Our customers build small CNC routers, engravers and test rigs, and need a ready-made clamping table for them. We want an aluminium T-slot plate, supplied as a bare plate that the customer mounts.

1. Volume: 3,000 a year.
2. Size: the machine beds take a plate 600 mm long and 250 mm wide. Thickness is 25 mm at most, to save height under the spindle.
3. Mass: 6.5 kg at most, as many customers mount it on a moving axis.
4. Nuts: it takes DIN 508 size 8 T-nuts with M6 thread (head 13 x 13 mm and 6 mm high, 10 mm high overall). They enter from either end, slide the full length and stay below the work face when clamped.
5. Spacing: existing fixtures need slots every 25 mm across the width. Two plates side by side must carry on that spacing.
6. Clamping: an M6 strap clamp tightened to 6 Nm anywhere along any slot, with a margin of 1.5 against yielding.
7. Table load: 500 N at mid-length, spread across the width, with supports only at the two ends. Added sag is 0.3 mm at most.
8. Flatness: work face within 0.25 mm, lying free.
9. Mounting: frames differ, so customers drill and tap M6 from below where they need it. They need 9 mm of full thread, and must see from below where drilling is safe.
10. Environment: indoors, with coolant and chips, which must clear from the slots without dismantling. No sharp edges or burrs.
11. Making: we are a general metalworking shop with sawing, machining, sheet metal and welding, and have outside suppliers for castings, extrusions, mouldings, fasteners and finishes.

The designer's answer:

**What the clamp and the table load ask for**

Two loads size the plate.

- Clamp: 6 Nm on an M6 stud pulls about 6 / (0.2 x 0.006) = 5,000 N. The nut hangs from two lips, so each takes 2,500 N. The worst place is a nut flush with the end of an outer slot, where the metal beside it is thinnest and carries on in one direction only.
- Table load: 500 N in the middle of a 600 mm span. This sets the stiffness along the plate.

The mass limit pulls the other way. The same section in cast iron would weigh about 15 kg, so the aluminium has to do the work by its shape.

**One solid section, slotted on one face**

| Option | Result at the brief's limits |
|---|---|
| Slots milled into solid plate | Same shape, but about 2.3 kg of chips and 12 m of slot cutting a plate, with two passes in each slot |
| Base plate with separate T-shaped strips | Eleven strips to align, and joints in the clamp's load path; an M4 screw in the 5.25 mm foot of an edge strip leaves 0.6 mm each side |
| Slots on both faces | Two 12 mm slots leave 1 mm between them, even at 25 mm thick |
| One extrusion, slots on one face | Chosen: no joints, and the slots come with the section |

At 3,000 plates a year, over 17 tonnes of finished metal, a dedicated extrusion die is easily justified.

**Ten slots, and the edge wall they leave**

A 25 mm spacing that carries on into the next plate puts the outer slot centres 12.5 mm from the edges. That makes ten slots in 250 mm.

Each slot is built round the nut:

- The neck is 8.1 mm wide. It is left as extruded, so it guides the nut but is no precision fit for tenons.
- The chamber is 14.5 mm wide and 7 mm high, round a head of 13 x 6 mm.
- The chamber corners have a 0.75 mm radius. That equals the side clearance of a centred nut, so it is the largest that clears the head's square corners.
- The lips are 5 mm thick. The nut stands 4 mm above its head, so it stays 1 mm below the work face.

Between chambers this leaves rib stems of 25 - 14.5 = 10.5 mm. At each edge it leaves a wall of only 5.25 mm. Leaving out the outer slots would strengthen the edges, but would leave 75 mm between the last slots of neighbouring plates.

**Where the clamp force goes**

The nut bears between the rounded lip edge and the side of its head, about 1.7 mm from the lip's root.

- Lip: 2,500 x 1.7 / (13 x 5² / 6) = 78 MPa over the nut's own length.
- Edge wall, away from the ends: the force acts 4.35 mm from the wall's centre. I let it spread at 45 degrees down the 7 mm chamber, so 27 mm of wall shares it. Bending is 2,500 x 4.35 / (27 x 5.25² / 6) = 88 MPa and direct pull adds 18, together about 105 MPa.
- Edge wall, nut flush with the end: only 20 mm shares the force, which gives about 142 MPa. The free end makes this worse than the simple spread suggests. I estimate 160 MPa, to be tested.
- Rib stem, nut flush with the end: about 59 MPa by the same working.

6063-T6 yields at 170 MPa or more in walls up to 10 mm thick, and at 160 or more in the slightly thicker stems. In it the lips, the stems and most of the edge wall would have their margin of 1.5. The ends of the two outer slots would have only 170 / 160, about 1.1. Customers would have to keep outer-slot nuts about 10 mm in from the ends, and the brief allows no such limit.

The plate is therefore 6082-T6, which yields at 250 MPa or more: 250 / 160 = 1.56, with the 160 MPa still to be tested. It costs more to press and is harder to push through a die with ten narrow tongues, so the extruder has to confirm that the tongues stand it.

**Thickness between sag and mass**

The plate is 20 mm thick: 12 mm of slot over an 8 mm web. Its second moment of area is about 127,000 mm⁴.

| Thickness, same slots | Sag under 500 N | Mass |
|---|---|---|
| 18 mm, 6 mm web | 0.35 mm: fails | lighter |
| 20 mm, 8 mm web | 500 x 600³ / (48 x 69,000 x 127,000) = 0.26 mm | 3,538 mm² x 600 mm x 2.70 g/cm³ = 5.73 kg |
| 25 mm, 13 mm web | stiffer | 7.8 kg: fails |

A 15 mm slot, as in DIN 650, would leave a 5 mm web in the same thickness. Only the web is continuous across the width, and at 5 mm it has 39% of the bending strength of 8 mm. I keep the shallower slot, which still holds the nut. Even so, the plate is much weaker across the slots than along them, so its supports should run across the slots.

**Finding solid metal from below**

A hole under a slot meets only 8 mm of metal, while one under a rib has 18 to 20 mm. Nine 90-degree grooves in the underside, 25 mm apart, mark the middle of every rib. They are 4 mm wide, and a drill point centres itself between their edges.

The groove roots have a 1 mm radius, which makes them about 1.6 mm deep. An M6 thread 12 mm deep therefore has 10.4 mm of full thread. The stem leaves 2.25 mm of metal on each side of the thread.

Grooves under every second rib would leave 46 mm flats for the vacuum seals instead of 21 mm, but four of the nine safe lines wouldn't show. Under the slots, each extra millimetre of web adds 0.4 kg, so the mass limit keeps the web under 10 mm, too thin for a blind hole with 9 mm of full thread. Question for the buyer: will fixing points under the ribs alone, 25 mm apart across the width, do?

**From press to finished plate**

| Piece or step | Material or process | What it asks of the shape |
|---|---|---|
| Plate, section | 6082-T6, hot extruded | One section all along. Slot area over neck width squared is 143 / 8.1² = 2.2, moderate for a die tongue; I hold it under 3 |
| Blank | Sawn overlong | Spare length at both ends for holding screws |
| Broad faces | Both milled | Equal stock on both faces; edge chamfers and grooves deepened in the die by that stock, so that full size remains after milling |
| Ends | Milled to 600 mm, edges broken 0.3 mm | Plain square ends |
| Finish | Clear anodising | Open slots that drain |

An extrusion this wide can't be relied on to be flat within 0.25 mm, so both faces are milled. The blank is first held by its spare ends, shimmed so that the screws don't bend it, and the underside is faced. That face then goes down on a vacuum fixture. The 21 mm flats between the grooves give the seals an unbroken surface. The top is milled parallel and the spare ends come off.

The slot mouths and the four long outer edges have 1 mm chamfers. At the mouths these guide studs in and keep small dents below the work face.

**Bought parts and fitting**

The extrusion and the anodising are bought in. Nothing is assembled: nuts, studs, clamps and mounting screws are the customer's.

The customer drills and taps the ribs from below, cleans both faces and lays the plate on its supports. One slot is then set parallel to the machine's axis, and the screws are tightened from the middle outward. Nuts go in last, from either end.

**Check against the brief**

The extruder's word on the die tongues and its limits on pitch and width hold up the plate's release, since the die has to be cut to suit the alloy and any stock on the long edges.

| Need | Verdict |
|---|---|
| 3,000 a year | Met: suits a dedicated die |
| 600 x 250 mm, 25 mm thick at most | Met: 600 x 250 x 20 mm |
| 6.5 kg at most | Met: 5.73 kg |
| Nuts enter from both ends and stay below the face | Met by the nominal sizes, 1 mm below; free sliding to be tested with a nut in every slot |
| 25 mm spacing, carried on | Nominally 25 mm, with outer centres 12.5 mm from the edges. Not yet shown with tolerances: pitch and width stay as extruded, so before release the extruder's limits on both have to be checked against the play in the fixtures. If the width varies too much, the long edges need stock and milling too |
| 6 Nm clamp anywhere, margin 1.5 | To be tested at the ends of the two outer slots: 250 / 160 = 1.56 by estimate. Elsewhere the lips, stems and edge walls have 2.3 or more on nominal stress; local peaks in the chamber corners, and bending of the web under a strap set across the slots, to be tested |
| Sag 0.3 mm at most | Met: 0.26 mm |
| Flat within 0.25 mm | To be tested; the milling aims at 0.2 mm |
| 9 mm of M6 thread, safe places visible | Met at the nine ribs, all marked by grooves: 10.4 mm. Missed under the slots, where the web is only 8 mm |
| Coolant and chips | Slots open at both ends: met. Resistance to staining: to be tested; strong alkalis strip the film |
| No sharp edges or burrs | Slot mouths and long outer edges chamfered: met. Burrs along the milled faces, at the ends and at the slot entries: to be inspected after edge breaking |

design.py (build123d, millimetres) builds the pieces and their assembly, and ends with product, the parts list, where each made piece names the folder of its shop programs. Its other words: order: each copy with the way it comes from, and how far; stands: false if it is held, hung or bolted down; mounted: what a wall, door or bench holds; part_of: the larger machine; carries: the load of its use; yearly: how many are made in a year; spec: the ratings, loads, sizes and flows of such a product.

FILE: design.py
"""Aluminium T-slot plate: the clamping table of a small CNC machine."""
from build123d import *


MATERIAL = "aluminium 6082-T6"  # 6063 would yield too early at the ends of the outer slots

LENGTH = 600
WIDTH = 250
THICKNESS = 20
EDGE_CHAMFER = 1  # slot mouths and long outer edges
EDGE_BREAK = 0.3  # round both ends and at the slot entries; drawn sharp

# The slots take DIN 508 size 8 (M6) T-nuts. Their section is the profile's own: shallower
# than DIN 650's, and left as extruded (+-0.15, no fit for tenons).
NUT_HEAD = 13  # wide and long
STUD_PULL = 5000  # newtons: an M6 strap clamp at 6 Nm
SLOT_COUNT = 10
SLOT_PITCH = 25
SLOT_DEPTH = 12
NECK_WIDTH = 8.1
CHAMBER_WIDTH = 14.5
LIP_THICKNESS = 5
LIP_RADIUS = 0.5  # lower edge of each lip
CHAMBER_RADIUS = (CHAMBER_WIDTH - NUT_HEAD) / 2  # as large as the nut's head allows

GROOVE_COUNT = SLOT_COUNT - 1  # one under each rib, where drilling is safe
GROOVE_WIDTH = 4
GROOVE_RADIUS = 1  # at the root

ON_BASE = (Align.CENTER, Align.MIN)


def make_plate(stock=0):
    """The finished plate, or the extrusion with milling stock on both broad faces."""
    with BuildPart() as plate:
        with BuildSketch(Plane.YZ) as section:
            with Locations((0, THICKNESS / 2)):
                Rectangle(WIDTH, THICKNESS + 2 * stock)

            # T-slots
            with Locations((0, THICKNESS - SLOT_DEPTH)), GridLocations(SLOT_PITCH, 0, SLOT_COUNT, 1):
                RectangleRounded(CHAMBER_WIDTH, SLOT_DEPTH - LIP_THICKNESS, CHAMBER_RADIUS,
                                 align=ON_BASE, mode=Mode.SUBTRACT)
                Rectangle(NECK_WIDTH, SLOT_DEPTH + stock, align=ON_BASE, mode=Mode.SUBTRACT)
            lips = section.vertices(Select.LAST).group_by(Axis.Y)[-2]
            fillet(lips, LIP_RADIUS)

            # Eased edges
            bottom, *_, top = section.vertices().group_by(Axis.Y)
            chamfer(bottom + top, EDGE_CHAMFER + stock)

            # Underside grooves
            with Locations((0, -stock)), GridLocations(SLOT_PITCH, 0, GROOVE_COUNT, 1):
                Triangle(a=GROOVE_WIDTH + 2 * stock, B=45, C=45, align=ON_BASE, mode=Mode.SUBTRACT)
            roots = section.vertices(Select.LAST).group_by(Axis.Y)[-1]
            fillet(roots, GROOVE_RADIUS)
        extrude(amount=LENGTH / 2, both=True)
    return plate.part


if __name__ == "__main__":
    assembly = Compound(children=[
        Location((0, 0, 0)) * make_plate(),  # Plate-1
    ])

product = {
    "name": "Aluminium T-slot plate",
    "yearly": 3000,
    "pieces": {"Plate": {"folder": "plate", "material": MATERIAL, "finish": "anodised aluminium"}},
    "order": [{"put": ["Plate-1"]}],
    "part_of": "CNC router",
    "stands": False,
    "mounted": ["Plate-1"],  # sold without holes: the user taps the ribs and bolts it down
    "carries": [{"on": ["Plate-1"], "newtons": 500}],  # vise and work
    "spec": {
        "size": [LENGTH, WIDTH, THICKNESS],
        "grams": 5730,
        "mates": [["Plate-1", "T-slot 8"]],
        # A T-nut pulls on both lips of an outer slot, the weakest: flush with an end, and at mid-length.
        "loads": [{"on": "Plate-1", "newtons": STUD_PULL / 2, "way": [0, 0, 1],
                   "at": [x, (WIDTH - SLOT_PITCH) / 2 + side * (NECK_WIDTH + CHAMBER_WIDTH) / 4,
                          THICKNESS - LIP_THICKNESS]}
                  for x in ((LENGTH - NUT_HEAD) / 2, 0) for side in (-1, 1)],
    },
}
